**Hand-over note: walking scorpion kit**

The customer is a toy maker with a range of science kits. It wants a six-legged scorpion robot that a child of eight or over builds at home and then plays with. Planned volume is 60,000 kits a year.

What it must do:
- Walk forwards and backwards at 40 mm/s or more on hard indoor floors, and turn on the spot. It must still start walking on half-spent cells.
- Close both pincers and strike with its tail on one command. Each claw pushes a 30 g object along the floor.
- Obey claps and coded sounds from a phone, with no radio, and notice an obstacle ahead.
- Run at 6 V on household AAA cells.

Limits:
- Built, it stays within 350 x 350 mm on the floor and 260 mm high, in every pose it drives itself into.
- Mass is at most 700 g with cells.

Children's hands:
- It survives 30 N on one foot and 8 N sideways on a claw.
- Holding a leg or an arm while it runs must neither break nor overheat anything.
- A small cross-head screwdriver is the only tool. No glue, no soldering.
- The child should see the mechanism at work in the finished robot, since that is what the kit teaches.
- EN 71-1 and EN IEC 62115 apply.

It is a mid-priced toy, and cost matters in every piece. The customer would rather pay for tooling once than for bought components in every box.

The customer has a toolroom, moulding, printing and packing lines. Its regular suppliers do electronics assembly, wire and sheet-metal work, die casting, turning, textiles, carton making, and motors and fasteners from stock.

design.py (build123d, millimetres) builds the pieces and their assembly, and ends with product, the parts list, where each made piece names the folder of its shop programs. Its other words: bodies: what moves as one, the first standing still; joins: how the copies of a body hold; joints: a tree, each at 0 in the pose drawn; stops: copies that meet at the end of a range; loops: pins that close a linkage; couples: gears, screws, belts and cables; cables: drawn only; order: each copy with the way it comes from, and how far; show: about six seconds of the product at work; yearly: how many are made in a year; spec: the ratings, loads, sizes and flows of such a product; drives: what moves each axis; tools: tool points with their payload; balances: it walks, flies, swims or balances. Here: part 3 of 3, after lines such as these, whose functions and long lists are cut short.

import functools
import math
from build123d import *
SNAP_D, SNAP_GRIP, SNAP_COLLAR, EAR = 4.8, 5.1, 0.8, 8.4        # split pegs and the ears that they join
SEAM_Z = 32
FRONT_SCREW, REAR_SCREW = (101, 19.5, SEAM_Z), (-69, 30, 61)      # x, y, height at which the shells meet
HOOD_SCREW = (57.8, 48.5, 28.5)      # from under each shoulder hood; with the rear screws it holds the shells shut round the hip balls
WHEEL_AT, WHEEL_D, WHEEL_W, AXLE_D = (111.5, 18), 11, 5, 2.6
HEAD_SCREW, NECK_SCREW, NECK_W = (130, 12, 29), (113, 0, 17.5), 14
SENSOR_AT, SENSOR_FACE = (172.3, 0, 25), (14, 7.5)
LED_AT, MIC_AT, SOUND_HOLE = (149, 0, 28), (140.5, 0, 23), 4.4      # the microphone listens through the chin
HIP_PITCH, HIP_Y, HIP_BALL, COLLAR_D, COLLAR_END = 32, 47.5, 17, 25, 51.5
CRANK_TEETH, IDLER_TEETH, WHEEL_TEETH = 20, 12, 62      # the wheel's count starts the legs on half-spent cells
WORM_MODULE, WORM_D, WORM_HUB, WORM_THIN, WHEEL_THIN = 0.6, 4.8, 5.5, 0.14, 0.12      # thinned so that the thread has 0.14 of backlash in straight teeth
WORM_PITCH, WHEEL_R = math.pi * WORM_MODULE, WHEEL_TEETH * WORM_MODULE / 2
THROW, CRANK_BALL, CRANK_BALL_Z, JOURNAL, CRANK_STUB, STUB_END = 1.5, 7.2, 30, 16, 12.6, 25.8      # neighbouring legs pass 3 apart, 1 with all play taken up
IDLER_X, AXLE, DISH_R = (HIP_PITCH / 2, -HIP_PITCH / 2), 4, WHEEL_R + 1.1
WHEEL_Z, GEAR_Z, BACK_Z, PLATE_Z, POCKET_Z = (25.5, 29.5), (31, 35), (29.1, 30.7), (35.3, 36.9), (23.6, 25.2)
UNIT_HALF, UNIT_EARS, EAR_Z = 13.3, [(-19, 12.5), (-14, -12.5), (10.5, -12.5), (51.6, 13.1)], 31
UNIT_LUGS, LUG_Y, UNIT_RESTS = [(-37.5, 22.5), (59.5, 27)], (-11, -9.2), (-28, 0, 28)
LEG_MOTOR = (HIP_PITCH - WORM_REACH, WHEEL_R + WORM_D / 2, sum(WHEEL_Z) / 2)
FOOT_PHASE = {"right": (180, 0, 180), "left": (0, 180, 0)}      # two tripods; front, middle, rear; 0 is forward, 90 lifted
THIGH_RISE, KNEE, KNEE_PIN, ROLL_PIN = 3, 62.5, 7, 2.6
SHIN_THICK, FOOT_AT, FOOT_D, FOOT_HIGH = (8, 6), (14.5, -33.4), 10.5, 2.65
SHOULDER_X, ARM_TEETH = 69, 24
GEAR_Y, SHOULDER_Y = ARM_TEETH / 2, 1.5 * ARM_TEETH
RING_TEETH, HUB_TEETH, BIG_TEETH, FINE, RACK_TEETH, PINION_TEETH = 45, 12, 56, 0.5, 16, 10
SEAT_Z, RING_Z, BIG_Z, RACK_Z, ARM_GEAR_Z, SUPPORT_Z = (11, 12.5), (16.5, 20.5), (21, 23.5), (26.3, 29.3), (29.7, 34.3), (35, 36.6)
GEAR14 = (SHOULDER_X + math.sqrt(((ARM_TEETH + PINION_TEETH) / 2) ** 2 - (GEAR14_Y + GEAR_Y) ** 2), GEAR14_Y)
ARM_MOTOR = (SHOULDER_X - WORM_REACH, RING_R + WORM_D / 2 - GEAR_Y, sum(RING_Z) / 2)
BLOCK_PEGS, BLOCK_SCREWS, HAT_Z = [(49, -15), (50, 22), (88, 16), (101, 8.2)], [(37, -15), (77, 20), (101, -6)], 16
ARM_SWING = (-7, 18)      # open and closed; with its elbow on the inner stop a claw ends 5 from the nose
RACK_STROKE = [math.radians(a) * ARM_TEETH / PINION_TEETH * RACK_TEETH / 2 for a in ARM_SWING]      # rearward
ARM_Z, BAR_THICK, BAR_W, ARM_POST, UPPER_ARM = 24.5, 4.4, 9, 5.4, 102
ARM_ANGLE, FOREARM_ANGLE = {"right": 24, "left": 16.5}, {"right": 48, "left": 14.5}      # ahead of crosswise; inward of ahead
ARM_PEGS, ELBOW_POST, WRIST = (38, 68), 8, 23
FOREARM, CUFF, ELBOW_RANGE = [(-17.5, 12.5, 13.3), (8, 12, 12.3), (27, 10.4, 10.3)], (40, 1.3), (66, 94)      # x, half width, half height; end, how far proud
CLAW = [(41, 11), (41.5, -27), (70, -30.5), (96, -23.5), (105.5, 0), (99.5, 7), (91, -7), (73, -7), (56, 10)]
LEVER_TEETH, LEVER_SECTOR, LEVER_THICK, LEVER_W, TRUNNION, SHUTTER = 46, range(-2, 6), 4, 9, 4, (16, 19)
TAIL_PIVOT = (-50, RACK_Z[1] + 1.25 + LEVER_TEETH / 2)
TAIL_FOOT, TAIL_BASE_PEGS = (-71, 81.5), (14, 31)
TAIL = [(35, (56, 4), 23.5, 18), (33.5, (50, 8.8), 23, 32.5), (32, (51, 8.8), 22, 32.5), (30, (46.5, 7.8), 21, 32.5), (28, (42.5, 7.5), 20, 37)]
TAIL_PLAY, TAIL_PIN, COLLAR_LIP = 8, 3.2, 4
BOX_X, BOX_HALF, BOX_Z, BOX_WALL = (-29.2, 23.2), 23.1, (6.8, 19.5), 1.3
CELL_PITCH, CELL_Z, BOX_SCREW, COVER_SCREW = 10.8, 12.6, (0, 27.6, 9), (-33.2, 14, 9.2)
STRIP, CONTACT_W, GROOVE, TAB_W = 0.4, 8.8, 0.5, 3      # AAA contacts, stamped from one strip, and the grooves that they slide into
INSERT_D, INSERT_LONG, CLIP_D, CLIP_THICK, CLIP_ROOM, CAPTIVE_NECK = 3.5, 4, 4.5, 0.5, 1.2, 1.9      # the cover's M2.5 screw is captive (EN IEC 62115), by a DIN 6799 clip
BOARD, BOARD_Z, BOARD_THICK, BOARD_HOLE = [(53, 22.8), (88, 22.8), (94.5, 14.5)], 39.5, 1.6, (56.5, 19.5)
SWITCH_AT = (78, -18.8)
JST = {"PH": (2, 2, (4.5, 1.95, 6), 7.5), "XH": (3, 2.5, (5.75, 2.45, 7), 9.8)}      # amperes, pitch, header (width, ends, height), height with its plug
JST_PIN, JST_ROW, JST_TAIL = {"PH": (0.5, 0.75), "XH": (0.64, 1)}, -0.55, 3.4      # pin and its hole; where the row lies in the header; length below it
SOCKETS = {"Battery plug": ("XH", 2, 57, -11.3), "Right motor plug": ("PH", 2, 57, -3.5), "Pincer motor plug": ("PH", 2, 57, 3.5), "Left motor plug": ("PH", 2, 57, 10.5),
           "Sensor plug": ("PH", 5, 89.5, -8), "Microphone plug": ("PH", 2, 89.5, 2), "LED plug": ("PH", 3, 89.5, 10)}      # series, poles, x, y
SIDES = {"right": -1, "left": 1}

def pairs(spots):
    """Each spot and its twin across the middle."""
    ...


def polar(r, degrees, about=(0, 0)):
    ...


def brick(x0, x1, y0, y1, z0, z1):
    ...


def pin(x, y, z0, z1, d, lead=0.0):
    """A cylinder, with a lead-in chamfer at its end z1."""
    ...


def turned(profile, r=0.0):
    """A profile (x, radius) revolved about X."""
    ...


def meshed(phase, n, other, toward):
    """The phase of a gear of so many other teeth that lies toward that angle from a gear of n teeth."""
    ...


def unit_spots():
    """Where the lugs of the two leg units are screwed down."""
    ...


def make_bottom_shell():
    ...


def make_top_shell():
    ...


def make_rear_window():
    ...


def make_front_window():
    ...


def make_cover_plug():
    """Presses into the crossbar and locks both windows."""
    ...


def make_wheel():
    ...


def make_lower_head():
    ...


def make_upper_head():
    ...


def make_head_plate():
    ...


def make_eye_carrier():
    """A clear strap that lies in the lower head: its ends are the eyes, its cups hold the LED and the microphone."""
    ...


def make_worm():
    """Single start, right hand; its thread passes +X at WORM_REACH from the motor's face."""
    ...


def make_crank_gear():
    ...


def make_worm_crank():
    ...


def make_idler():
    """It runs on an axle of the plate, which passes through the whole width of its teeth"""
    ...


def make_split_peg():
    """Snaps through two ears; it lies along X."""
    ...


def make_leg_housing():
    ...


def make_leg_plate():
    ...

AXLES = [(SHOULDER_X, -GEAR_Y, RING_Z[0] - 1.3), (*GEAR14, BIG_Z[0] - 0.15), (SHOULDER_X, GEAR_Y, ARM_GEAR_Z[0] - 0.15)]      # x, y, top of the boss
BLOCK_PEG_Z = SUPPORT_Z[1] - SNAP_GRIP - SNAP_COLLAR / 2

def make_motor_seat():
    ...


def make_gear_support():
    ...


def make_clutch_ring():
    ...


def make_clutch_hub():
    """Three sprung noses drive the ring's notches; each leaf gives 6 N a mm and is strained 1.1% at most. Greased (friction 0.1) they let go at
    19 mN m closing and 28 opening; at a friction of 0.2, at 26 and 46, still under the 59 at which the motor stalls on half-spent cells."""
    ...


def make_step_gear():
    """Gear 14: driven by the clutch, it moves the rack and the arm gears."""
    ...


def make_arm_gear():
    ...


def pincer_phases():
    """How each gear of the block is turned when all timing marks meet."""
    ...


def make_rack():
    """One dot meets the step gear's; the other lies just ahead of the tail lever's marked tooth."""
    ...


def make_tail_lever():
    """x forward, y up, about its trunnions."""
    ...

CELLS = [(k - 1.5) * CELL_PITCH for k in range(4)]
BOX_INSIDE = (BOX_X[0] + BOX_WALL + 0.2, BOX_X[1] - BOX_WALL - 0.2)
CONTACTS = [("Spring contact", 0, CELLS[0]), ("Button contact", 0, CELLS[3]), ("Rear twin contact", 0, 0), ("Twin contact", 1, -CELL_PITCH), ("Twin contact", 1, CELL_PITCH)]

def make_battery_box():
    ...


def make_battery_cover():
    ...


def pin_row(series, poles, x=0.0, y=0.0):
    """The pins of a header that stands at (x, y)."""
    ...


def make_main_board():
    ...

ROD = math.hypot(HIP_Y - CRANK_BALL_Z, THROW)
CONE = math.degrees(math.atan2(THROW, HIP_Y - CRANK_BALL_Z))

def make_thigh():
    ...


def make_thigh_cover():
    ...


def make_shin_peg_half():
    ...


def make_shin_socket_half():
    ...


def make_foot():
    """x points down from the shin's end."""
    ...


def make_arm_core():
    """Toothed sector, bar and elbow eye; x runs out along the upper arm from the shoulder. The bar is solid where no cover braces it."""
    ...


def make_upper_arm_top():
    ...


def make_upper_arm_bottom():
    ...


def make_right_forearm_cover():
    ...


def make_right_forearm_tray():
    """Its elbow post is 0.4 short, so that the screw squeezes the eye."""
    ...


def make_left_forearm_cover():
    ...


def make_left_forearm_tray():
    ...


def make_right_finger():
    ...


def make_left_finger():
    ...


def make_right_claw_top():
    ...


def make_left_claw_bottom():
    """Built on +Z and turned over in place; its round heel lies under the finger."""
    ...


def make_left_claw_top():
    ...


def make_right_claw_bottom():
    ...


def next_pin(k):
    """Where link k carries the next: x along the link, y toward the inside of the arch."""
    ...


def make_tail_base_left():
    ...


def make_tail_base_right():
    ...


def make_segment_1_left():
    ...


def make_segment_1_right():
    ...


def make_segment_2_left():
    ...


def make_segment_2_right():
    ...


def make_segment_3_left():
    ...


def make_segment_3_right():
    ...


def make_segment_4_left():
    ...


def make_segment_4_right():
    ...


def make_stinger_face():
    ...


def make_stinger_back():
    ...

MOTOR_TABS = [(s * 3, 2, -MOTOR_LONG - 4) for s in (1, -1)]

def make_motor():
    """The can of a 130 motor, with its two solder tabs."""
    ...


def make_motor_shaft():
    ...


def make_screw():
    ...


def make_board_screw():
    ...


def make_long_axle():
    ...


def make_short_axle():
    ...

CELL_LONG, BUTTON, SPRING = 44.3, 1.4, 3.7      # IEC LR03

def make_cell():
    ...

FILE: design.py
def contact(button, spring):
    # x points at the cells. The coil, 7 long when free, is drawn pressed and as a plain cone
    twin, roof = button is not None and spring is not None, BOX_Z[1] - CELL_Z
    wide, top = (CELL_PITCH * twin + CONTACT_W) / 2, roof - BOX_WALL
    with BuildPart() as plate:
        add(brick(0, STRIP, -wide, wide, -4.5, top))
        add([brick(-0.03, GROOVE + 0.05, s * (wide - 0.7), s * (wide + 0.1), top - 2.5, top - 1) for s in (1, -1)])      # barbs
        if not twin:
            add(brick(0, STRIP, -TAB_W / 2, TAB_W / 2, top, roof + 1.6))
        if button is not None:
            add(Pos(0, button) * turned([(STRIP, 0), (STRIP, 2.4), (BUTTON, 1.6), (BUTTON, 0)]))
        if spring is not None:
            add(Pos(0, spring) * turned([(STRIP, 2.4), (STRIP, 3.1), (SPRING, 2.1), (SPRING, 1.4)]))
    return plate.part


def make_spring_contact():
    return contact(None, 0)


def make_button_contact():
    return contact(0, None)


def make_twin_contact():
    return contact(CELL_PITCH / 2, -CELL_PITCH / 2)


def make_rear_twin_contact():
    return contact(-CELL_PITCH / 2, CELL_PITCH / 2)


CAPTIVE_LONG, CAPTIVE_THREAD = 6, 3.6


def make_cover_screw():
    """M2.5 with an ISO 7045 head; the neck under it takes the clip. Undone, it lifts the cover's end by the 3.6 mm of its thread."""
    neck, start = CAPTIVE_NECK / 2, CAPTIVE_THREAD - CAPTIVE_LONG
    with BuildPart() as screw:
        add(Rot(0, -90, 0) * turned([(-CAPTIVE_LONG, 0), (-CAPTIVE_LONG, neck), (0.3 - CAPTIVE_LONG, 1.25), (start, 1.25), (start, neck), (0, neck), (0, 2.5), (1, 2.5), (2.1, 1.5), (2.1, 0)]))
        add([Rot(0, 0, a) * brick(-1.25, 1.25, -0.3, 0.3, 0.9, 3) for a in (0, 90)], mode=Mode.SUBTRACT)
    return screw.part


def make_cover_clip():
    with BuildPart() as clip:
        with BuildSketch():
            Circle(CLIP_D / 2)
            Circle(CAPTIVE_NECK / 2, mode=Mode.SUBTRACT)
            Polygon((0, -0.8), (1, -0.8), (3, -1.1), (3, 1.1), (1, 0.8), (0, 0.8), align=None, mode=Mode.SUBTRACT)
        extrude(amount=CLIP_THICK)
    return clip.part


def make_cover_insert():
    with BuildPart() as insert:
        with BuildSketch():
            Circle(INSERT_D / 2)
            Circle(1.25, mode=Mode.SUBTRACT)
        extrude(amount=-INSERT_LONG)
    return insert.part


def make_sensor():
    """Infrared emitter and receiver behind a black bezel; x looks forward."""
    w, h = SENSOR_FACE
    with BuildPart() as sensor:
        with BuildSketch(Plane.YZ):
            RectangleRounded(w, h, 2.6)
        extrude(amount=-3.9)
        add(brick(-5.1, -3.9, -8.3, 8.3, -5, 4.6))
        add([Plane.YZ * pin(s * 3.6, 0, 1, -2, 2.6) for s in (1, -1)], mode=Mode.SUBTRACT)
    return sensor.part


def make_led():
    with BuildPart() as led:
        add(Rot(0, -90, 0) * turned([(0, 0), (0, 2.9), (1, 2.9), (1, 2.5), (8.6, 2.5), (8.6, 0)], (0, 0, 0, 0, 2.4, 0)))
        add([brick(-0.25, 0.25, y - 0.25, y + 0.25, 0, -2.5) for y in (-1.3, 0, 1.3)])
    return led.part


def make_microphone():
    with BuildPart() as capsule:
        add([pin(0, 0, 0, 2.7, 6)] + [pin(0, s * 1.2, 2.7, 3.2, 1) for s in (1, -1)])
    return capsule.part


def connector(series, poles):
    """A JST PH or XH header with its keyed plug in it."""
    _, pitch, (wide, ends, high), mated = JST[series]
    x, y = wide / 2, (poles - 1) * pitch / 2 + ends
    with BuildPart() as plug:
        add([brick(-x, x, -y, y, 0, high), brick(0.65 - x, x - 0.65, 0.55 - y, y - 0.55, high, mated)])
        add(brick(x - 0.5, x + 1, 2.35 - y, y - 2.35, 2, high), mode=Mode.SUBTRACT)
        add([pin(*spot, 0, -JST_TAIL, JST_PIN[series][0]) for spot in pin_row(series, poles)])
    return plug.part


SWITCH_HIGH, SWITCH_LEVER, SWITCH_THROW = 7, 16, 4      # the lever stands 4 to 5 out of the window


def make_switch():
    with BuildPart() as case:
        add(brick(-6.5, 6.5, -3, 3, 0, SWITCH_HIGH))
        add([brick(-1.5 - SWITCH_THROW / 2, 1.5 + SWITCH_THROW / 2, -1.55, 1.55, 3, 9), brick(-5.5, 5.5, -2.25, 2.25, 2.95, 5.05)], mode=Mode.SUBTRACT)
    return case.part


def make_switch_knob():
    with BuildPart() as knob:
        add([brick(-3, 3, -2.2, 2.2, 3, 5), brick(-1.5, 1.5, -1.5, 1.5, 5, SWITCH_HIGH + SWITCH_LEVER)])
    return knob.part


# ---------------------------------------------------------------- where the pieces stand
POSITIONS = ("front", "middle", "rear")
HERE, FLIP = Location(), Rot(180, 0, 0)


def xyz(at, x=0.0, y=0.0, z=0.0):
    """A point of a placed piece."""
    return [round(v, 3) for v in (at * Pos(x, y, z)).position]


def way(at, x, y, z):
    """A direction of a placed piece."""
    return [round(v, 5) for v in (at * Pos(x, y, z)).position - at.position]


def unit(side):
    """Both sides take the same leg unit, turned end for end."""
    return Rot(0, 0, 90 + 90 * SIDES[side]) * Pos(0, 0, SEAM_Z) * Rot(90, 0, 0)


def crank_at(side, k):
    """Crank k of a unit, counted from the worm's end."""
    phase = FOOT_PHASE[side][k] + 180 if side == "right" else -FOOT_PHASE[side][2 - k]
    return unit(side) * Pos((1 - k) * HIP_PITCH, 0) * Rot(0, 0, phase)


def idler_at(side, k):
    return unit(side) * Pos(IDLER_X[k], 0) * Rot(0, 0, meshed(0, CRANK_TEETH, IDLER_TEETH, 0))


def motor_at(which):
    frame, origin = (HERE, ARM_MOTOR) if which == "pincer" else (unit(which), LEG_MOTOR)
    return frame * Plane(origin, x_dir=(0, 1, 0), z_dir=(1, 0, 0)).location


def block_gear(name):
    x, y = {"right": (SHOULDER_X, -GEAR_Y), "clutch": (SHOULDER_X, -GEAR_Y), "left": (SHOULDER_X, GEAR_Y), "step": GEAR14}[name]
    return Pos(x, y) * Rot(0, 0, pincer_phases()[name])


def worm_at(which):
    """The worm, turned so that its thread lies in a gap of its wheel."""
    wheel, teeth = (block_gear("clutch"), RING_TEETH) if which == "pincer" else (crank_at(which, 0), WHEEL_TEETH)
    seen = motor_at(which).inverse() * wheel
    gap = max((way(seen, *polar(teeth * WORM_MODULE / 2, (k + 0.5) * 360 / teeth), 0) for k in range(teeth)), key=lambda v: v[0])
    return motor_at(which) * Rot(0, 0, 180 - gap[2] * 360 / WORM_PITCH)


def rod_at(side, k):
    """Leg k of a side, from the front: x runs from the crank's socket out through the hip ball."""
    forward, up = polar(THROW, FOOT_PHASE[side][k])
    out = Vector(forward, SIDES[side] * (HIP_Y - CRANK_BALL_Z), up)
    return Plane(((1 - k) * HIP_PITCH, SIDES[side] * HIP_Y, SEAM_Z), x_dir=out, z_dir=out.cross(Vector(0, 0, 1).cross(out))).location


def thigh_at(side, k):
    return rod_at(side, k) * Rot(0, -THIGH_RISE, 0)


def shin_at(side, k):
    return thigh_at(side, k) * Pos(KNEE, 0, 0) * Rot(90, 0, 0)


def arm_at(side):
    return Pos(SHOULDER_X, SIDES[side] * SHOULDER_Y) * Rot(0, 0, SIDES[side] * (90 - ARM_ANGLE[side]))


def forearm_at(side):
    return Pos(*xyz(arm_at(side), UPPER_ARM, 0, ARM_Z)) * Rot(0, 0, -SIDES[side] * FOREARM_ANGLE[side])

def link_at(k):
    """Tail link k, from the base (0) to the stinger (5)."""
    return link_at(k - 1) * next_pin(k - 1) if k else Plane((TAIL_FOOT[0], 0, TAIL_FOOT[1]), x_dir=(0, 0, 1), z_dir=(0, 1, 0)).location


LEGS = [(side, k) for side in SIDES for k in range(3)]
MOTORS = ("right", "left", "pincer")
STINGER = link_at(len(TAIL)) * Rot(90, 0, 0)
ON_BOARD = BOARD_Z + BOARD_THICK
SCREWS = {"neck": [Pos(*NECK_SCREW[:2], NECK_SCREW[2] + 1.8)],
          "head": [Pos(x, y, z - 2) * FLIP for x, y, z in pairs([HEAD_SCREW])],
          "seat": [Pos(x, y, HAT_Z + 1.5) for x, y in BLOCK_SCREWS],
          "box": [Pos(x, y, z - 1.6) * FLIP for x, y, z in pairs([BOX_SCREW])],
          "units": [Pos(x, y, SEAM_Z + LUG_Y[1]) for x, y in unit_spots()],
          "right arm": [forearm_at("right") * Pos(x, 0, z) * FLIP for x, z in ((0, 0.2), (WRIST, -1.6))],
          "left arm": [forearm_at("left") * Pos(x, 0, z) * FLIP for x, z in ((0, 0.2), (WRIST, -1.6))],
          "shell front": [Pos(x, y, z + 2) for x, y, z in pairs([FRONT_SCREW])],
          "shell rear": [Pos(x, y, z - 2) * FLIP for x, y, z in pairs([REAR_SCREW])],
          "shell hoods": [Pos(x, y, z - 2) * FLIP for x, y, z in pairs([HOOD_SCREW])]}
SPLIT_PEGS = [unit(side) * Pos(x, y, EAR_Z + SNAP_COLLAR / 2) for side in SIDES for x, y in UNIT_EARS] + [Pos(x, y, BLOCK_PEG_Z) for x, y in BLOCK_PEGS]
CONTACT_AT = [Pos(BOX_INSIDE[end], y, CELL_Z) * Rot(0, 0, 180 * end) for _, end, y in CONTACTS]
CELL_AT = [Pos(BOX_INSIDE[k % 2] + (-1) ** k * SPRING, y, CELL_Z) * Rot(0, 90 * (-1) ** k, 0) for k, y in enumerate(CELLS)]

if __name__ == "__main__":
    housing, plate, worm_crank, crank_gear, idler = make_leg_housing(), make_leg_plate(), make_worm_crank(), make_crank_gear(), make_idler()
    motor, shaft, worm, split_peg, screw, board_screw = make_motor(), make_motor_shaft(), make_worm(), make_split_peg(), make_screw(), make_board_screw()
    thigh, thigh_cover, shin_pegs, shin_sockets, foot = make_thigh(), make_thigh_cover(), make_shin_peg_half(), make_shin_socket_half(), make_foot()
    arm_core, arm_top, arm_bottom = make_arm_core(), make_upper_arm_top(), make_upper_arm_bottom()
    wheel, arm_gear, long_axle, cell, twin_contact = make_wheel(), make_arm_gear(), make_long_axle(), make_cell(), make_twin_contact()
    plug = {name: Pos(x, y, ON_BOARD) * connector(series, poles) for name, (series, poles, x, y) in SOCKETS.items()}
    assembly = Compound(children=[
        HERE * make_bottom_shell(),  # Bottom shell-1
        HERE * make_top_shell(),  # Top shell-1
        HERE * make_rear_window(),  # Rear window-1
        HERE * make_front_window(),  # Front window-1
        HERE * make_cover_plug(),  # Cover plug-1
        *[Pos(x, y, WHEEL_D / 2) * Rot(90, 0, 0) * wheel for x, y in pairs([WHEEL_AT])],  # Wheel
        HERE * make_lower_head(),  # Lower head-1
        HERE * make_upper_head(),  # Upper head-1
        HERE * make_head_plate(),  # Head plate-1
        HERE * make_eye_carrier(),  # Eye carrier-1
        Pos(SENSOR_AT) * make_sensor(),  # Infrared sensor-1
        Pos(*LED_AT[:2], LED_AT[2] + 1) * FLIP * make_led(),  # LED-1
        Pos(MIC_AT) * make_microphone(),  # Microphone-1
        *[motor_at(m) * motor for m in MOTORS],  # Motor
        *[worm_at(m) * shaft for m in MOTORS],  # Motor shaft
        *[worm_at(m) * worm for m in MOTORS],  # Worm
        *[unit(side) * housing for side in SIDES],  # Leg housing
        *[unit(side) * plate for side in SIDES],  # Leg plate
        *[crank_at(side, 0) * worm_crank for side in SIDES],  # Worm crank
        *[crank_at(side, k) * crank_gear for side in SIDES for k in (1, 2)],  # Crank gear
        *[idler_at(side, k) * idler for side in SIDES for k in (0, 1)],  # Idler
        *[at * Rot(0, -90, 0) * split_peg for at in SPLIT_PEGS],  # Split peg
        *[thigh_at(*leg) * thigh for leg in LEGS],  # Thigh
        *[thigh_at(*leg) * thigh_cover for leg in LEGS],  # Thigh cover
        *[shin_at(*leg) * shin_pegs for leg in LEGS],  # Shin peg half
        *[shin_at(*leg) * shin_sockets for leg in LEGS],  # Shin socket half
        *[shin_at(*leg) * Pos(FOOT_AT) * Rot(0, 0, -90) * foot for leg in LEGS],  # Foot
        HERE * make_motor_seat(),  # Motor seat-1
        HERE * make_gear_support(),  # Gear support-1
        *[Pos(x, y, SUPPORT_Z[1] - 24) * long_axle for x, y, _ in AXLES[:2]],  # Long axle
        Pos(*AXLES[2][:2], SUPPORT_Z[1] - 12) * make_short_axle(),  # Short axle-1
        block_gear("clutch") * make_clutch_hub(),  # Clutch hub-1
        block_gear("clutch") * make_clutch_ring(),  # Clutch ring-1
        block_gear("step") * make_step_gear(),  # Step gear-1
        *[block_gear(side) * arm_gear for side in SIDES],  # Arm gear
        HERE * make_rack(),  # Rack-1
        *[arm_at(side) * arm_core for side in SIDES],  # Arm core
        *[arm_at(side) * Pos(0, 0, ARM_Z) * arm_top for side in SIDES],  # Upper arm top
        *[arm_at(side) * Pos(0, 0, ARM_Z) * arm_bottom for side in SIDES],  # Upper arm bottom
        forearm_at("right") * make_right_forearm_cover(),  # Right forearm cover-1
        forearm_at("right") * make_right_forearm_tray(),  # Right forearm tray-1
        forearm_at("right") * make_right_finger(),  # Right finger-1
        forearm_at("left") * make_left_forearm_cover(),  # Left forearm cover-1
        forearm_at("left") * make_left_forearm_tray(),  # Left forearm tray-1
        forearm_at("left") * make_left_finger(),  # Left finger-1
        forearm_at("right") * make_right_claw_top(),  # Right claw top-1
        forearm_at("right") * make_right_claw_bottom(),  # Right claw bottom-1
        forearm_at("left") * make_left_claw_top(),  # Left claw top-1
        forearm_at("left") * FLIP * make_left_claw_bottom(),  # Left claw bottom-1
        Pos(TAIL_PIVOT[0], 0, TAIL_PIVOT[1]) * Rot(90, 0, 0) * make_tail_lever(),  # Tail lever-1
        link_at(0) * make_tail_base_left(),  # Tail base left-1
        link_at(0) * make_tail_base_right(),  # Tail base right-1
        link_at(1) * make_segment_1_left(),  # Segment 1 left-1
        link_at(1) * make_segment_1_right(),  # Segment 1 right-1
        link_at(2) * make_segment_2_left(),  # Segment 2 left-1
        link_at(2) * make_segment_2_right(),  # Segment 2 right-1
        link_at(3) * make_segment_3_left(),  # Segment 3 left-1
        link_at(3) * make_segment_3_right(),  # Segment 3 right-1
        link_at(4) * make_segment_4_left(),  # Segment 4 left-1
        link_at(4) * make_segment_4_right(),  # Segment 4 right-1
        STINGER * make_stinger_face(),  # Stinger face-1
        STINGER * make_stinger_back(),  # Stinger back-1
        HERE * make_battery_box(),  # Battery box-1
        HERE * make_battery_cover(),  # Battery cover-1
        Pos(COVER_SCREW) * Pos(0, 0, -1.5) * FLIP * make_cover_screw(),  # Cover screw-1
        Pos(COVER_SCREW) * make_cover_clip(),  # Cover clip-1
        Pos(COVER_SCREW) * Pos(0, 0, CLIP_ROOM) * FLIP * make_cover_insert(),  # Cover insert-1
        CONTACT_AT[0] * make_spring_contact(),  # Spring contact-1
        CONTACT_AT[1] * make_button_contact(),  # Button contact-1
        CONTACT_AT[2] * make_rear_twin_contact(),  # Rear twin contact-1
        *[at * twin_contact for at in CONTACT_AT[3:]],  # Twin contact
        *[at * cell for at in CELL_AT],  # Cell
        Pos(0, 0, BOARD_Z) * make_main_board(),  # Main board-1
        Pos(*SWITCH_AT, ON_BOARD) * make_switch(),  # Switch-1
        Pos(*SWITCH_AT, ON_BOARD) * make_switch_knob(),  # Switch knob-1
        plug["Battery plug"],  # Battery plug-1
        plug["Right motor plug"],  # Right motor plug-1
        plug["Pincer motor plug"],  # Pincer motor plug-1
        plug["Left motor plug"],  # Left motor plug-1
        plug["Microphone plug"],  # Microphone plug-1
        plug["Sensor plug"],  # Sensor plug-1
        plug["LED plug"],  # LED plug-1
        *[Pos(x, y, ON_BOARD) * board_screw for x, y in pairs([BOARD_HOLE])],  # Board screw
        *[at * screw for group in SCREWS.values() for at in group],  # Screw
    ])


# ---------------------------------------------------------------- the product
GREY, RED, DARK, ORANGE, POM = "#a9a7a7 plastic", "#cf2e20 plastic", "#3f4245 plastic", "#e9801c plastic", "acetal (POM)"
LINKS = ["Tail base", "Segment 1", "Segment 2", "Segment 3", "Segment 4"]
MOULDED = [("ABS", GREY, ["Bottom shell", "Top shell", "Cover plug", "Leg housing", "Leg plate", "Motor seat", "Battery box", "Battery cover", "Right forearm cover", "Left forearm cover"]),
           ("ABS", RED, ["Lower head", "Upper head", "Thigh", "Thigh cover", "Upper arm top", "Upper arm bottom", "Right forearm tray", "Left forearm tray", "Right finger", "Left finger",
                         "Tail base left", "Tail base right", "Stinger face", "Stinger back"]),
           ("ABS", DARK, ["Head plate", "Shin peg half", "Shin socket half", "Right claw top", "Right claw bottom", "Left claw top", "Left claw bottom"] + [f"{link} {side}" for link in LINKS[1:] for side in SIDES]),
           ("PC", "clear", ["Rear window", "Front window", "Eye carrier", "Gear support"]), ("PA6", RED, ["Worm", "Arm core"]), ("TPE", "black rubber", ["Foot"]),
           (POM, ORANGE, ["Wheel", "Worm crank", "Crank gear", "Idler", "Split peg", "Clutch hub", "Clutch ring", "Step gear", "Arm gear", "Rack", "Tail lever"])]
MOTOR, SWITCH = "DC motor 130 size, 6 V, 12000 rpm, 1.2 A and 4.8 mN m stalled, knurled shaft, with suppression capacitor", "slide switch 13 x 6 x 7, lever 16, on-off-on, 3 A"
pieces = {name: {"folder": name.lower().replace(" ", "_"), "material": material, "finish": finish} for material, finish, names in MOULDED for name in names} | {
    "Main board": {"folder": "main_board", "material": "FR4", "finish": "green plastic"},
    "Motor": {"bought": MOTOR, "material": "steel", "finish": "zinc steel", "grams": 16.6},
    "Motor shaft": {"bought": MOTOR, "material": "steel", "finish": "steel", "grams": 0.9},
    "Screw": {"bought": "TAPPING 2.6x10"}, "Board screw": {"bought": "TAPPING 2.2x6"},
    "Cover screw": {"bought": "captive screw M2.5 x 6, pan head, necked shank", "material": "steel", "finish": "zinc steel", "grams": 0.5,
                    "threads": [{"male": True, "d": 2.5, "pitch": 0.45, "from": [0, 0, CAPTIVE_THREAD - CAPTIVE_LONG], "to": [0, 0, -CAPTIVE_LONG]}]},
    "Cover clip": {"bought": "DIN6799 1.9"}, "Cover insert": {"bought": "INSERT M2.5x4"},
    "Long axle": {"bought": "ISO2338 2x24"}, "Short axle": {"bought": "ISO2338 2x12"}, "Cell": {"bought": "CELL AAA", "grams": 11.5},
    "Spring contact": {"bought": "AAA battery contact, spring, with solder tab", "material": "spring steel", "finish": "nickel", "grams": 0.5},
    "Button contact": {"bought": "AAA battery contact, button, with solder tab", "material": "spring steel", "finish": "nickel", "grams": 0.4},
    "Twin contact": {"bought": "AAA battery contact, spring and button", "material": "spring steel", "finish": "nickel", "grams": 0.8},
    "Rear twin contact": {"bought": "AAA battery contact, button and spring", "material": "spring steel", "finish": "nickel", "grams": 0.8},
    "Infrared sensor": {"bought": "infrared proximity sensor module, 3.3 V 20 mA, 5 wires", "material": "FR4", "finish": "#2c2e30 plastic", "grams": 1.5},
    "LED": {"bought": "two-colour LED 5 mm, green and red, 20 mA", "material": "epoxy", "finish": "#6fd637 plastic", "grams": 0.3},
    "Microphone": {"bought": "electret microphone capsule 6 x 2.7, 3 V", "material": "aluminium", "finish": "black plastic", "grams": 0.3},
    "Switch": {"bought": SWITCH, "material": "steel", "finish": "zinc steel", "grams": 1},
    "Switch knob": {"bought": SWITCH, "material": "PA6", "finish": "black plastic", "grams": 0.2},
} | {name: {"bought": f"JST {series} {poles}-pole connector, {JST[series][0]} A ({name.lower()})", "material": "PA6", "finish": "white plastic", "grams": 0.15 * poles}
     for name, (series, poles, _, _) in SOCKETS.items()}

UP, DOWN = [0, 0, 1], [0, 0, -1]
bodies, joins, joints, couples, loops, stops, drives = {"body": ["Bottom shell-1"]}, [], [], [], [], [], []


def screws(group):
    before = sum(len(SCREWS[name]) for name in list(SCREWS)[:list(SCREWS).index(group)])
    return [f"Screw-{before + k + 1}" for k in range(len(SCREWS[group]))]


def joint(name, copies, at, axis, on="body", kind="hinge", **more):
    """A body of these copies, and the joint of the same name that it moves on."""
    bodies[name] = copies
    joints.append({"name": name, "type": kind, "on": on, "moves": name, "at": list(at), "axis": list(axis), **more})


def couple(follows, drive, ratio):
    couples.append({"follows": follows, "drive": drive, "ratio": ratio, "between": [bodies[follows][0], bodies[drive][0]]})


def put(*copies, source=UP, travel=30, **more):
    return {"put": list(copies), "from": list(source), "travel": travel, **more}


def motor_group(n, which):
    joint(f"{which} rotor", [f"Worm-{n}", f"Motor shaft-{n}"], xyz(motor_at(which)), way(motor_at(which), 0, 0, 1))
    joins.append([f"Worm-{n}", f"Motor shaft-{n}", "press"])      # the shaft's knurl bites 0.1 deeper and is drawn plain
    return {"group": f"{which} motor", "steps": [{"put": [f"Motor-{n}", f"Motor shaft-{n}"]}, put(f"Worm-{n}", source=way(motor_at(which), 0, 0, 1), travel=10)]}


# The motor's winding is chosen for the load. On the cells it gives 1.5 mN m at 7300 rpm, and 3.4 stalled (2.4 when they are half spent).
# Teeth, journals and clutch are greased: a worm passes 55% running and 43% from rest, a spur stage 93%. From rest, with the weight on its foot,
# the middle crank needs 44 mN m and the far one 38; on half-spent cells they get 55 and 48. A turn walks 26 mm.
# Opening takes 12 mN m at the clutch: 5 to lift the tail, 2 for the arms' pivots and 5 to get under way. The controller slows the motors by pulsing them.
TORQUE, STALL, RPM, WORM, SPUR, CLUTCH_SLIP = 0.0015, 0.0034, 7300, 0.55, 0.93, 0.019
PINCER_RATIO = BIG_TEETH / HUB_TEETH * ARM_TEETH / PINION_TEETH      # after the clutch


def drive(name, n, ratio, rated, peak):
    drives.append({"joint": name, "by": [f"Motor-{n}", f"Motor shaft-{n}"], "rated": round(rated, 3), "peak": round(peak, 3), "speed": round(6 * RPM / ratio)})


# Leg units and legs
unit_steps, leg_steps = [], []
for n, (side, s) in enumerate(SIDES.items(), 1):
    out, inward, unit_pegs = [0, s, 0], [0, -s, 0], [f"Split peg-{4 * n - k}" for k in range(4)]
    cranks, idlers = [f"Worm crank-{n}", f"Crank gear-{2 * n - 1}", f"Crank gear-{2 * n}"], [f"Idler-{2 * n - 1}", f"Idler-{2 * n}"]
    names = [f"{side} {position} crank" for position in POSITIONS[::-s]]
    for k in range(3):
        joint(names[k], [cranks[k]], xyz(crank_at(side, k), z=PLATE_Z[0]), (0, 1, 0))
    for k in range(2):
        joint(f"{side} idler {k + 1}", [idlers[k]], xyz(idler_at(side, k), z=PLATE_Z[0]), (0, 1, 0))
        couple(f"{side} idler {k + 1}", names[k], -CRANK_TEETH / IDLER_TEETH)
        couple(names[k + 1], f"{side} idler {k + 1}", -IDLER_TEETH / CRANK_TEETH)
    # The plate lies on its outer face while the gears are laid in and timed; the housing, with its motor, closes the unit.
    unit_steps += [motor_group(n, side), {"group": f"{side} housing", "steps": [{"put": [f"Leg housing-{n}"]}, put(f"@{side} motor", source=out)]},
                   {"group": f"{side} unit", "steps": [{"put": [f"Leg plate-{n}"]}, *[put(gear, source=inward) for gear in idlers + cranks[::-1]],
                                                       put(*unit_pegs, source=inward), put(f"@{side} housing", source=inward)]},
                   put(f"@{side} unit", travel=60)]
    couple(f"{side} rotor", names[0], s * WHEEL_TEETH)
    drive(names[0], n, WHEEL_TEETH, TORQUE * WHEEL_TEETH * WORM, STALL * WHEEL_TEETH * WORM)
    joins += [[peg, f"{piece}-{n}", "snap"] for peg in unit_pegs for piece in ("Leg housing", "Leg plate")] + [[f"Motor-{n}", f"Leg housing-{n}", "snap"]]
    for k, position in enumerate(POSITIONS):
        i, name, rod, knee = 3 * n - 2 + k, f"{side} {position} hip", rod_at(side, k), shin_at(side, k)
        copies = [f"{piece}-{i}" for piece in ("Thigh", "Thigh cover", "Shin socket half", "Foot", "Shin peg half")]
        joint(name, copies, xyz(rod), way(rod, 1, 0, 0), kind="ball", range={"tilt": [-2 * CONE - 0.3, 2 * CONE + 0.3], "lean": [-2 * CONE - 0.3, 2 * CONE + 0.3], "turn": [-1, 1]})
        loops.append({"between": [f"{side} {position} crank", name], "type": "slot", "at": xyz(rod, -ROD), "along": out, "axis": UP})
        joins += [[copies[0], copies[1], "press"], [copies[4], copies[2], "press"]]
        leg_steps += [{"group": name, "steps": [{"put": copies[:1]}, put(copies[1], source=way(thigh_at(side, k), 0, 0, 1)), put(copies[2], source=way(knee, 0, 0, -1)),
                                                 put(copies[3], source=way(knee, 0, 0, 1)), put(copies[4], source=way(knee, 0, 0, 1))]},
                      put(f"@{name}", source=[0, s, 0.1], travel=30, turn={"at": xyz(rod, -ROD), "axis": [s, 0, 0], "angle": 12})]

# Pincer block, arms and tail
pincer_motor, block_pegs, arm_steps = motor_group(3, "pincer"), [f"Split peg-{k}" for k in range(9, 13)], []
for n, (side, s) in enumerate(SIDES.items(), 1):
    title, inside = side.title(), 90 - FOREARM_ANGLE[side] + ARM_ANGLE[side]
    core, top, bottom, tray, cover, finger = f"Arm core-{n}", f"Upper arm top-{n}", f"Upper arm bottom-{n}", f"{title} forearm tray-1", f"{title} forearm cover-1", f"{title} finger-1"
    claws, travel = [f"{title} claw top-1", f"{title} claw bottom-1"], [ELBOW_RANGE[0] - inside, ELBOW_RANGE[1] - inside]
    joint(f"{side} arm gear", [f"Arm gear-{n}"], xyz(block_gear(side), z=SEAM_Z), UP)
    joint(f"{side} shoulder", [core, top, bottom], xyz(arm_at(side), z=SEAM_Z), (0, 0, -s), range=list(ARM_SWING))
    # The elbow is set by hand; the claw clears the head at every setting.
    joint(f"{side} elbow", [tray, cover, finger, *claws, *screws(f"{side} arm")], xyz(forearm_at(side)), (0, 0, s), on=f"{side} shoulder", range=travel, holds_by=[cover, core])
    stops += [{"joint": f"{side} elbow", "at": end, "between": [tray, core]} for end in travel]
    stops += [{"joint": f"{side} shoulder", "at": end, "between": [core, "Bottom shell-1"]} for end in ARM_SWING]
    joins += [[top, bottom, "press"], [*claws, "press"]]
    arm_steps += [{"group": f"{side} arm", "steps": [{"put": [core]}, put(bottom, source=DOWN), put(top), put(tray, source=DOWN), put(finger), put(cover), put(*screws(f"{side} arm"), source=DOWN),
                                                     put(claws[1], source=DOWN), put(claws[0])]}, put(f"@{side} arm", travel=50)]
joint("step gear", ["Step gear-1"], xyz(block_gear("step"), z=RACK_Z[0]), UP)
joint("clutch", ["Clutch hub-1", "Clutch ring-1"], xyz(block_gear("clutch"), z=BIG_Z[0]), UP)
joint("rack", ["Rack-1"], (0, 0, sum(RACK_Z) / 2), (-1, 0, 0), kind="slide", range=RACK_STROKE)
joint("tail", ["Tail lever-1", "Tail base left-1", "Tail base right-1"], (TAIL_PIVOT[0], 0, TAIL_PIVOT[1]), (0, 1, 0), range=[math.degrees(2 * end / LEVER_TEETH) for end in RACK_STROKE])
stops += [{"joint": "rack", "at": end, "between": ["Rack-1", piece]} for end, piece in zip(RACK_STROKE, ("Motor seat-1", "Bottom shell-1"))]
couple("right arm gear", "right shoulder", -1)
couple("left arm gear", "right arm gear", -1)
couple("left shoulder", "left arm gear", 1)
couple("step gear", "right arm gear", -ARM_TEETH / PINION_TEETH)
couple("clutch", "step gear", -BIG_TEETH / HUB_TEETH)
couples.append({"follows": "pincer rotor", "drive": "clutch", "ratio": RING_TEETH, "between": ["Worm-3", "Clutch ring-1"]})
couple("rack", "step gear", math.radians(RACK_TEETH / 2))
couple("tail", "rack", math.degrees(2 / LEVER_TEETH))
slip = CLUTCH_SLIP * PINCER_RATIO * SPUR ** 3      # the clutch, not the motor, limits the arms
drive("right shoulder", 3, RING_TEETH * PINCER_RATIO, 0.8 * slip, slip)
halves = [[f"{link} left-1", f"{link} right-1"] for link in LINKS] + [["Stinger back-1", "Stinger face-1"]]
for k in range(1, len(halves)):
    name = f"tail joint {k}"
    joint(name, halves[k], xyz(link_at(k)), (0, 1, 0), on=f"tail joint {k - 1}" if k > 1 else "tail", range=[-TAIL_PLAY, 0])
    stops += [{"joint": name, "at": 0, "between": [halves[k][0], halves[k - 1][0]]}, {"joint": name, "at": -TAIL_PLAY, "between": [halves[k][1], halves[k - 1][1]]}]
tail_steps = [step for left, right in halves[:-1] for step in (put(right, source=(0, -1, 0)), put(left, source=(0, 1, 0)))]
tail_steps += [put("Stinger back-1", source=way(STINGER, 0, 0, -1), travel=15), put("Stinger face-1", source=way(STINGER, 0, 0, 1))]

for n, (x, y) in enumerate(pairs([WHEEL_AT]), 1):
    joint(f"wheel {n}", [f"Wheel-{n}"], (x, y, WHEEL_D / 2), (0, 1, 0))
joint("mode switch", ["Switch knob-1"], (*SWITCH_AT, ON_BOARD + 4), (1, 0, 0), kind="slide", range=[-SWITCH_THROW / 2, SWITCH_THROW / 2], holds_by=["Switch knob-1", "Switch-1"])
stops += [{"joint": "mode switch", "at": s * SWITCH_THROW / 2, "between": ["Switch knob-1", "Switch-1"]} for s in (1, -1)]

contacts, plugs = ["Spring contact-1", "Button contact-1", "Rear twin contact-1", "Twin contact-1", "Twin contact-2"], [f"{name}-1" for name in SOCKETS]
joins += [[*pair, "press"] for pair in halves] + [[peg, piece, "snap"] for peg in block_pegs for piece in ("Motor seat-1", "Gear support-1")]
joins += [[piece, "Top shell-1", "press"] for piece in ("Rear window-1", "Front window-1", "Cover plug-1")] + [["Head plate-1", "Upper head-1", "press"]]
# The contacts' barbs bite 0.2 deeper into their grooves, and the insert is knurled and set hot; both are drawn plain
joins += [[piece, "Battery box-1", "press"] for piece in contacts + ["Cover insert-1"]] + [["Cover clip-1", "Cover screw-1", "snap"]]
# Light push fits that only locate: the support's caps keep the axles in, and keepers in the head the LED and the microphone.
joins += [[piece, "Motor seat-1", "press"] for piece in ("Long axle-1", "Long axle-2", "Short axle-1")] + [[piece, "Eye carrier-1", "press"] for piece in ("LED-1", "Microphone-1")]
# Only the header is soldered, and the plug pulls out of it; the two are drawn as one
joins += [[piece, "Main board-1", "solder"] for piece in plugs + ["Switch-1"]]

order = [
    {"put": ["Bottom shell-1"]}, put("Wheel-1", "Wheel-2", source=DOWN, travel=15),
    {"group": "head", "steps": [{"put": ["Lower head-1"]}, put("Eye carrier-1"), put("LED-1", "Microphone-1"), put("Infrared sensor-1"), put("Upper head-1"), put(*screws("head"), source=DOWN), put("Head plate-1")]},
    put("@head", travel=40), put(*screws("neck")),
    put("Motor seat-1"), put(*screws("seat")), put("Long axle-1", "Long axle-2", "Short axle-1"), pincer_motor, put("@pincer motor"), put(*block_pegs),
    {"group": "clutch", "steps": [{"put": ["Clutch hub-1"]}, put("Clutch ring-1", travel=15)]}, put("@clutch"), put("Step gear-1"), put("Rack-1", travel=40), put("Arm gear-1"), put("Arm gear-2"), put("Gear support-1"),
    {"group": "battery box", "steps": [{"put": ["Battery box-1"]}, put("Cover insert-1", source=DOWN, travel=15), put(*contacts, source=DOWN, travel=20)]}, put("@battery box", source=DOWN), put(*screws("box"), source=DOWN),
    *unit_steps, put(*screws("units"), travel=50),
    *arm_steps, put("Tail lever-1"),
    {"group": "board", "steps": [{"put": ["Main board-1"]}, put("Switch-1", "Switch knob-1"), put(*plugs)]}, put("@board"), put("Board screw-1", "Board screw-2"), *leg_steps,
    put("Top shell-1", travel=100), put(*screws("shell front")), put(*screws("shell rear"), *screws("shell hoods"), source=DOWN, travel=70), *tail_steps,
    put("Rear window-1", travel=15), put("Front window-1", travel=15), put("Cover plug-1", travel=15),
    put(*[f"Cell-{k}" for k in range(1, 5)], source=DOWN, travel=20),
    {"group": "cover", "steps": [{"put": ["Battery cover-1"]}, put("Cover screw-1", source=DOWN, travel=15), put("Cover clip-1", source=(-1, 0, 0), travel=8)]},
    # The cover is hooked in at a slant; its screw draws it shut, and keeps to the insert's axis while the hook slides.
    {"put": ["@cover"], "path": [[-2.6, 0, -0.65], [0, 0, -15]], "turn": {"at": [BOX_X[1], 0, COVER_SCREW[2] + 3], "axis": [0, -1, 0], "angle": 5.5}}]

# Rails: 6 V from four AAA cells, through the battery plug, a 1.5 A resettable fuse, the slide switch and a diode against reversed cells, feeds
# three MOSFET H-bridges (0.3 A each at work; the cells hold two stalled motors to 1.8 A, and legs and pincers never start together);
# a 3.3 V regulator (0.25 A) feeds the controller, the microphone's amplifier, the infrared sensor and the LED. The switch cuts all of them.
# Right leg motor: bridge Q1 to Q4, shunt R17, red and black leads. Pincer motor: Q5 to Q8, R18, yellow and black. Left leg motor: Q9 to Q12, R19, red and black.
# A stalled motor draws 0.6 A on half-spent cells and 0.85 on fresh ones. The controller reads each shunt, and shuts a bridge that has carried
# over 0.5 A for half a second (2 J, a quarter of a degree in the motor); the fuse is for short circuits.
# Infrared sensor: five wires to the controller. LED: three wires. Microphone: two wires to the amplifier. No wire crosses a joint.
# A cable tie round each motor takes the pull off its solder tabs, and is left out
cables = []


def lead(d, colour, plug, pole, *corners):
    """A wire from its terminal round these corners, and down into its pole of a plug."""
    series, poles, x, y = SOCKETS[plug]
    _, pitch, _, mated = JST[series]
    y, z = y + pitch * (pole - (poles - 1) / 2), ON_BOARD + mated
    points = [Vector(*p) for p in (*corners, (x + math.copysign(6.6 * d, corners[-1][0] - x), y, z + 4.4), (x, y, z + 4.4), (x, y, z))]
    ways = [(b - a).normalized() for a, b in zip(points, points[1:])]
    spots = [(points[0], ways[0])]
    for p, a, b in zip(points[1:], ways, ways[1:]):
        leg = 3.4 * d * math.tan(math.radians(a.get_angle(b)) / 2)
        spots += [(p - a * leg, a), (p + b * leg, b)] if leg > 1.2 else [(p, (a + b).normalized())]
    spots.append((points[-1], ways[-1]))
    cables.append({"d": d, "finish": f"{colour} plastic", "through": [["body", [round(v, 2) for v in p], [round(v, 3) for v in w]] for p, w in spots]})


NECK_WIRE = lambda k: [(x, 1.15 * k - 5.2, z) for x, z in ((128, 29), (112.5, 29), (107.5, 43), (101, 48))]
for k, colour in enumerate(("black", "red")):
    (_, ry, rz), (_, ly, lz), (px, py, pz) = (xyz(motor_at(m), *MOTOR_TABS[1 - k]) for m in MOTORS)
    tab, side = LEG_MOTOR[0] + MOTOR_TABS[k][2], 2 * k - 1
    lead(1.2, colour, "Right motor plug", k, (tab, ry, rz), (tab - 5.5, ry, rz), (tab - 5.5, 2 * k - 14, rz), (12, 2 * k - 12, rz + 4), (36, 2 * k - 5, 58))
    lead(1.2, colour, "Left motor plug", k, (-tab, ly, lz), (5.5 - tab, ly, lz), (24, 15 + 2 * k, lz + 1), (38, 10 + 2 * k, 56))
    lead(1.2, ("black", "yellow")[k], "Pincer motor plug", k, (px, py, pz), (7, py, pz), (7, py, 47), (26, 3 + 2 * k, 60))
    lead(1.2, colour, "Battery plug", k, (BOX_INSIDE[0] + STRIP, side * CELLS[3], BOX_Z[1] + 1), (-20, side * CELLS[3], BOX_Z[1] + 1), (-9, 3 * k - 5, BOX_Z[1] + 1.5), (-9, 3 * k - 5, 42), (30, 2 * k - 11.5, 47))
    lead(1, colour, "Microphone plug", k, (MIC_AT[0], side * 1.2, MIC_AT[2] + 3.2), (MIC_AT[0], side * 1.2, 30.4), *NECK_WIRE(5 + k))
for k, colour in enumerate(("red", "white", "black", "yellow", "white")):
    lead(1, colour, "Sensor plug", k, (SENSOR_AT[0] - 5.1, 1.6 * k - 4.4, 28.4), (163, 1.6 * k - 4.4, 28.4), (154, 1.2 * k - 7.8, 30.4), (139, 1.2 * k - 7.6, 30.4), *NECK_WIRE(k))
for k, colour in enumerate(("red", "black", "yellow")):
    lead(1, colour, "LED plug", k, (LED_AT[0], 1.3 * k - 1.3, LED_AT[2] + 3.5), (LED_AT[0], 1.3 * k - 1.3, 35.8), (139, 1.3 * k + 2.8, 35), *NECK_WIRE(7 + k))

strides = lambda right, left: {"right front crank": 360 * right, "left rear crank": 360 * left}
product = {
    "name": "Scorpion robot building kit", "yearly": 60000, "balances": True,
    "pieces": pieces, "bodies": bodies, "joins": joins, "joints": joints, "stops": stops, "loops": loops, "couples": couples, "drives": drives, "cables": cables, "order": order,
    "tools": [{"on": f"{side.title()} claw top-1", "at": xyz(forearm_at(side), CLAW[5][0], -s * CLAW[5][1]), "payload_kg": 0.03} for side, s in SIDES.items()],
    "show": [{"light": True, "seconds": 0.2}, {"move": {"right shoulder": ARM_SWING[0]}, "seconds": 0.4}, {"move": strides(3, 3), "seconds": 2.2, "steady": True},
             {"move": {"right shoulder": ARM_SWING[1]}, "seconds": 0.8}, {"move": {"right shoulder": ARM_SWING[0]}, "seconds": 0.8},
             {"move": strides(5, 1), "seconds": 1.7, "steady": True}],
    "spec": {"grams": 600, "volts": 6},
}
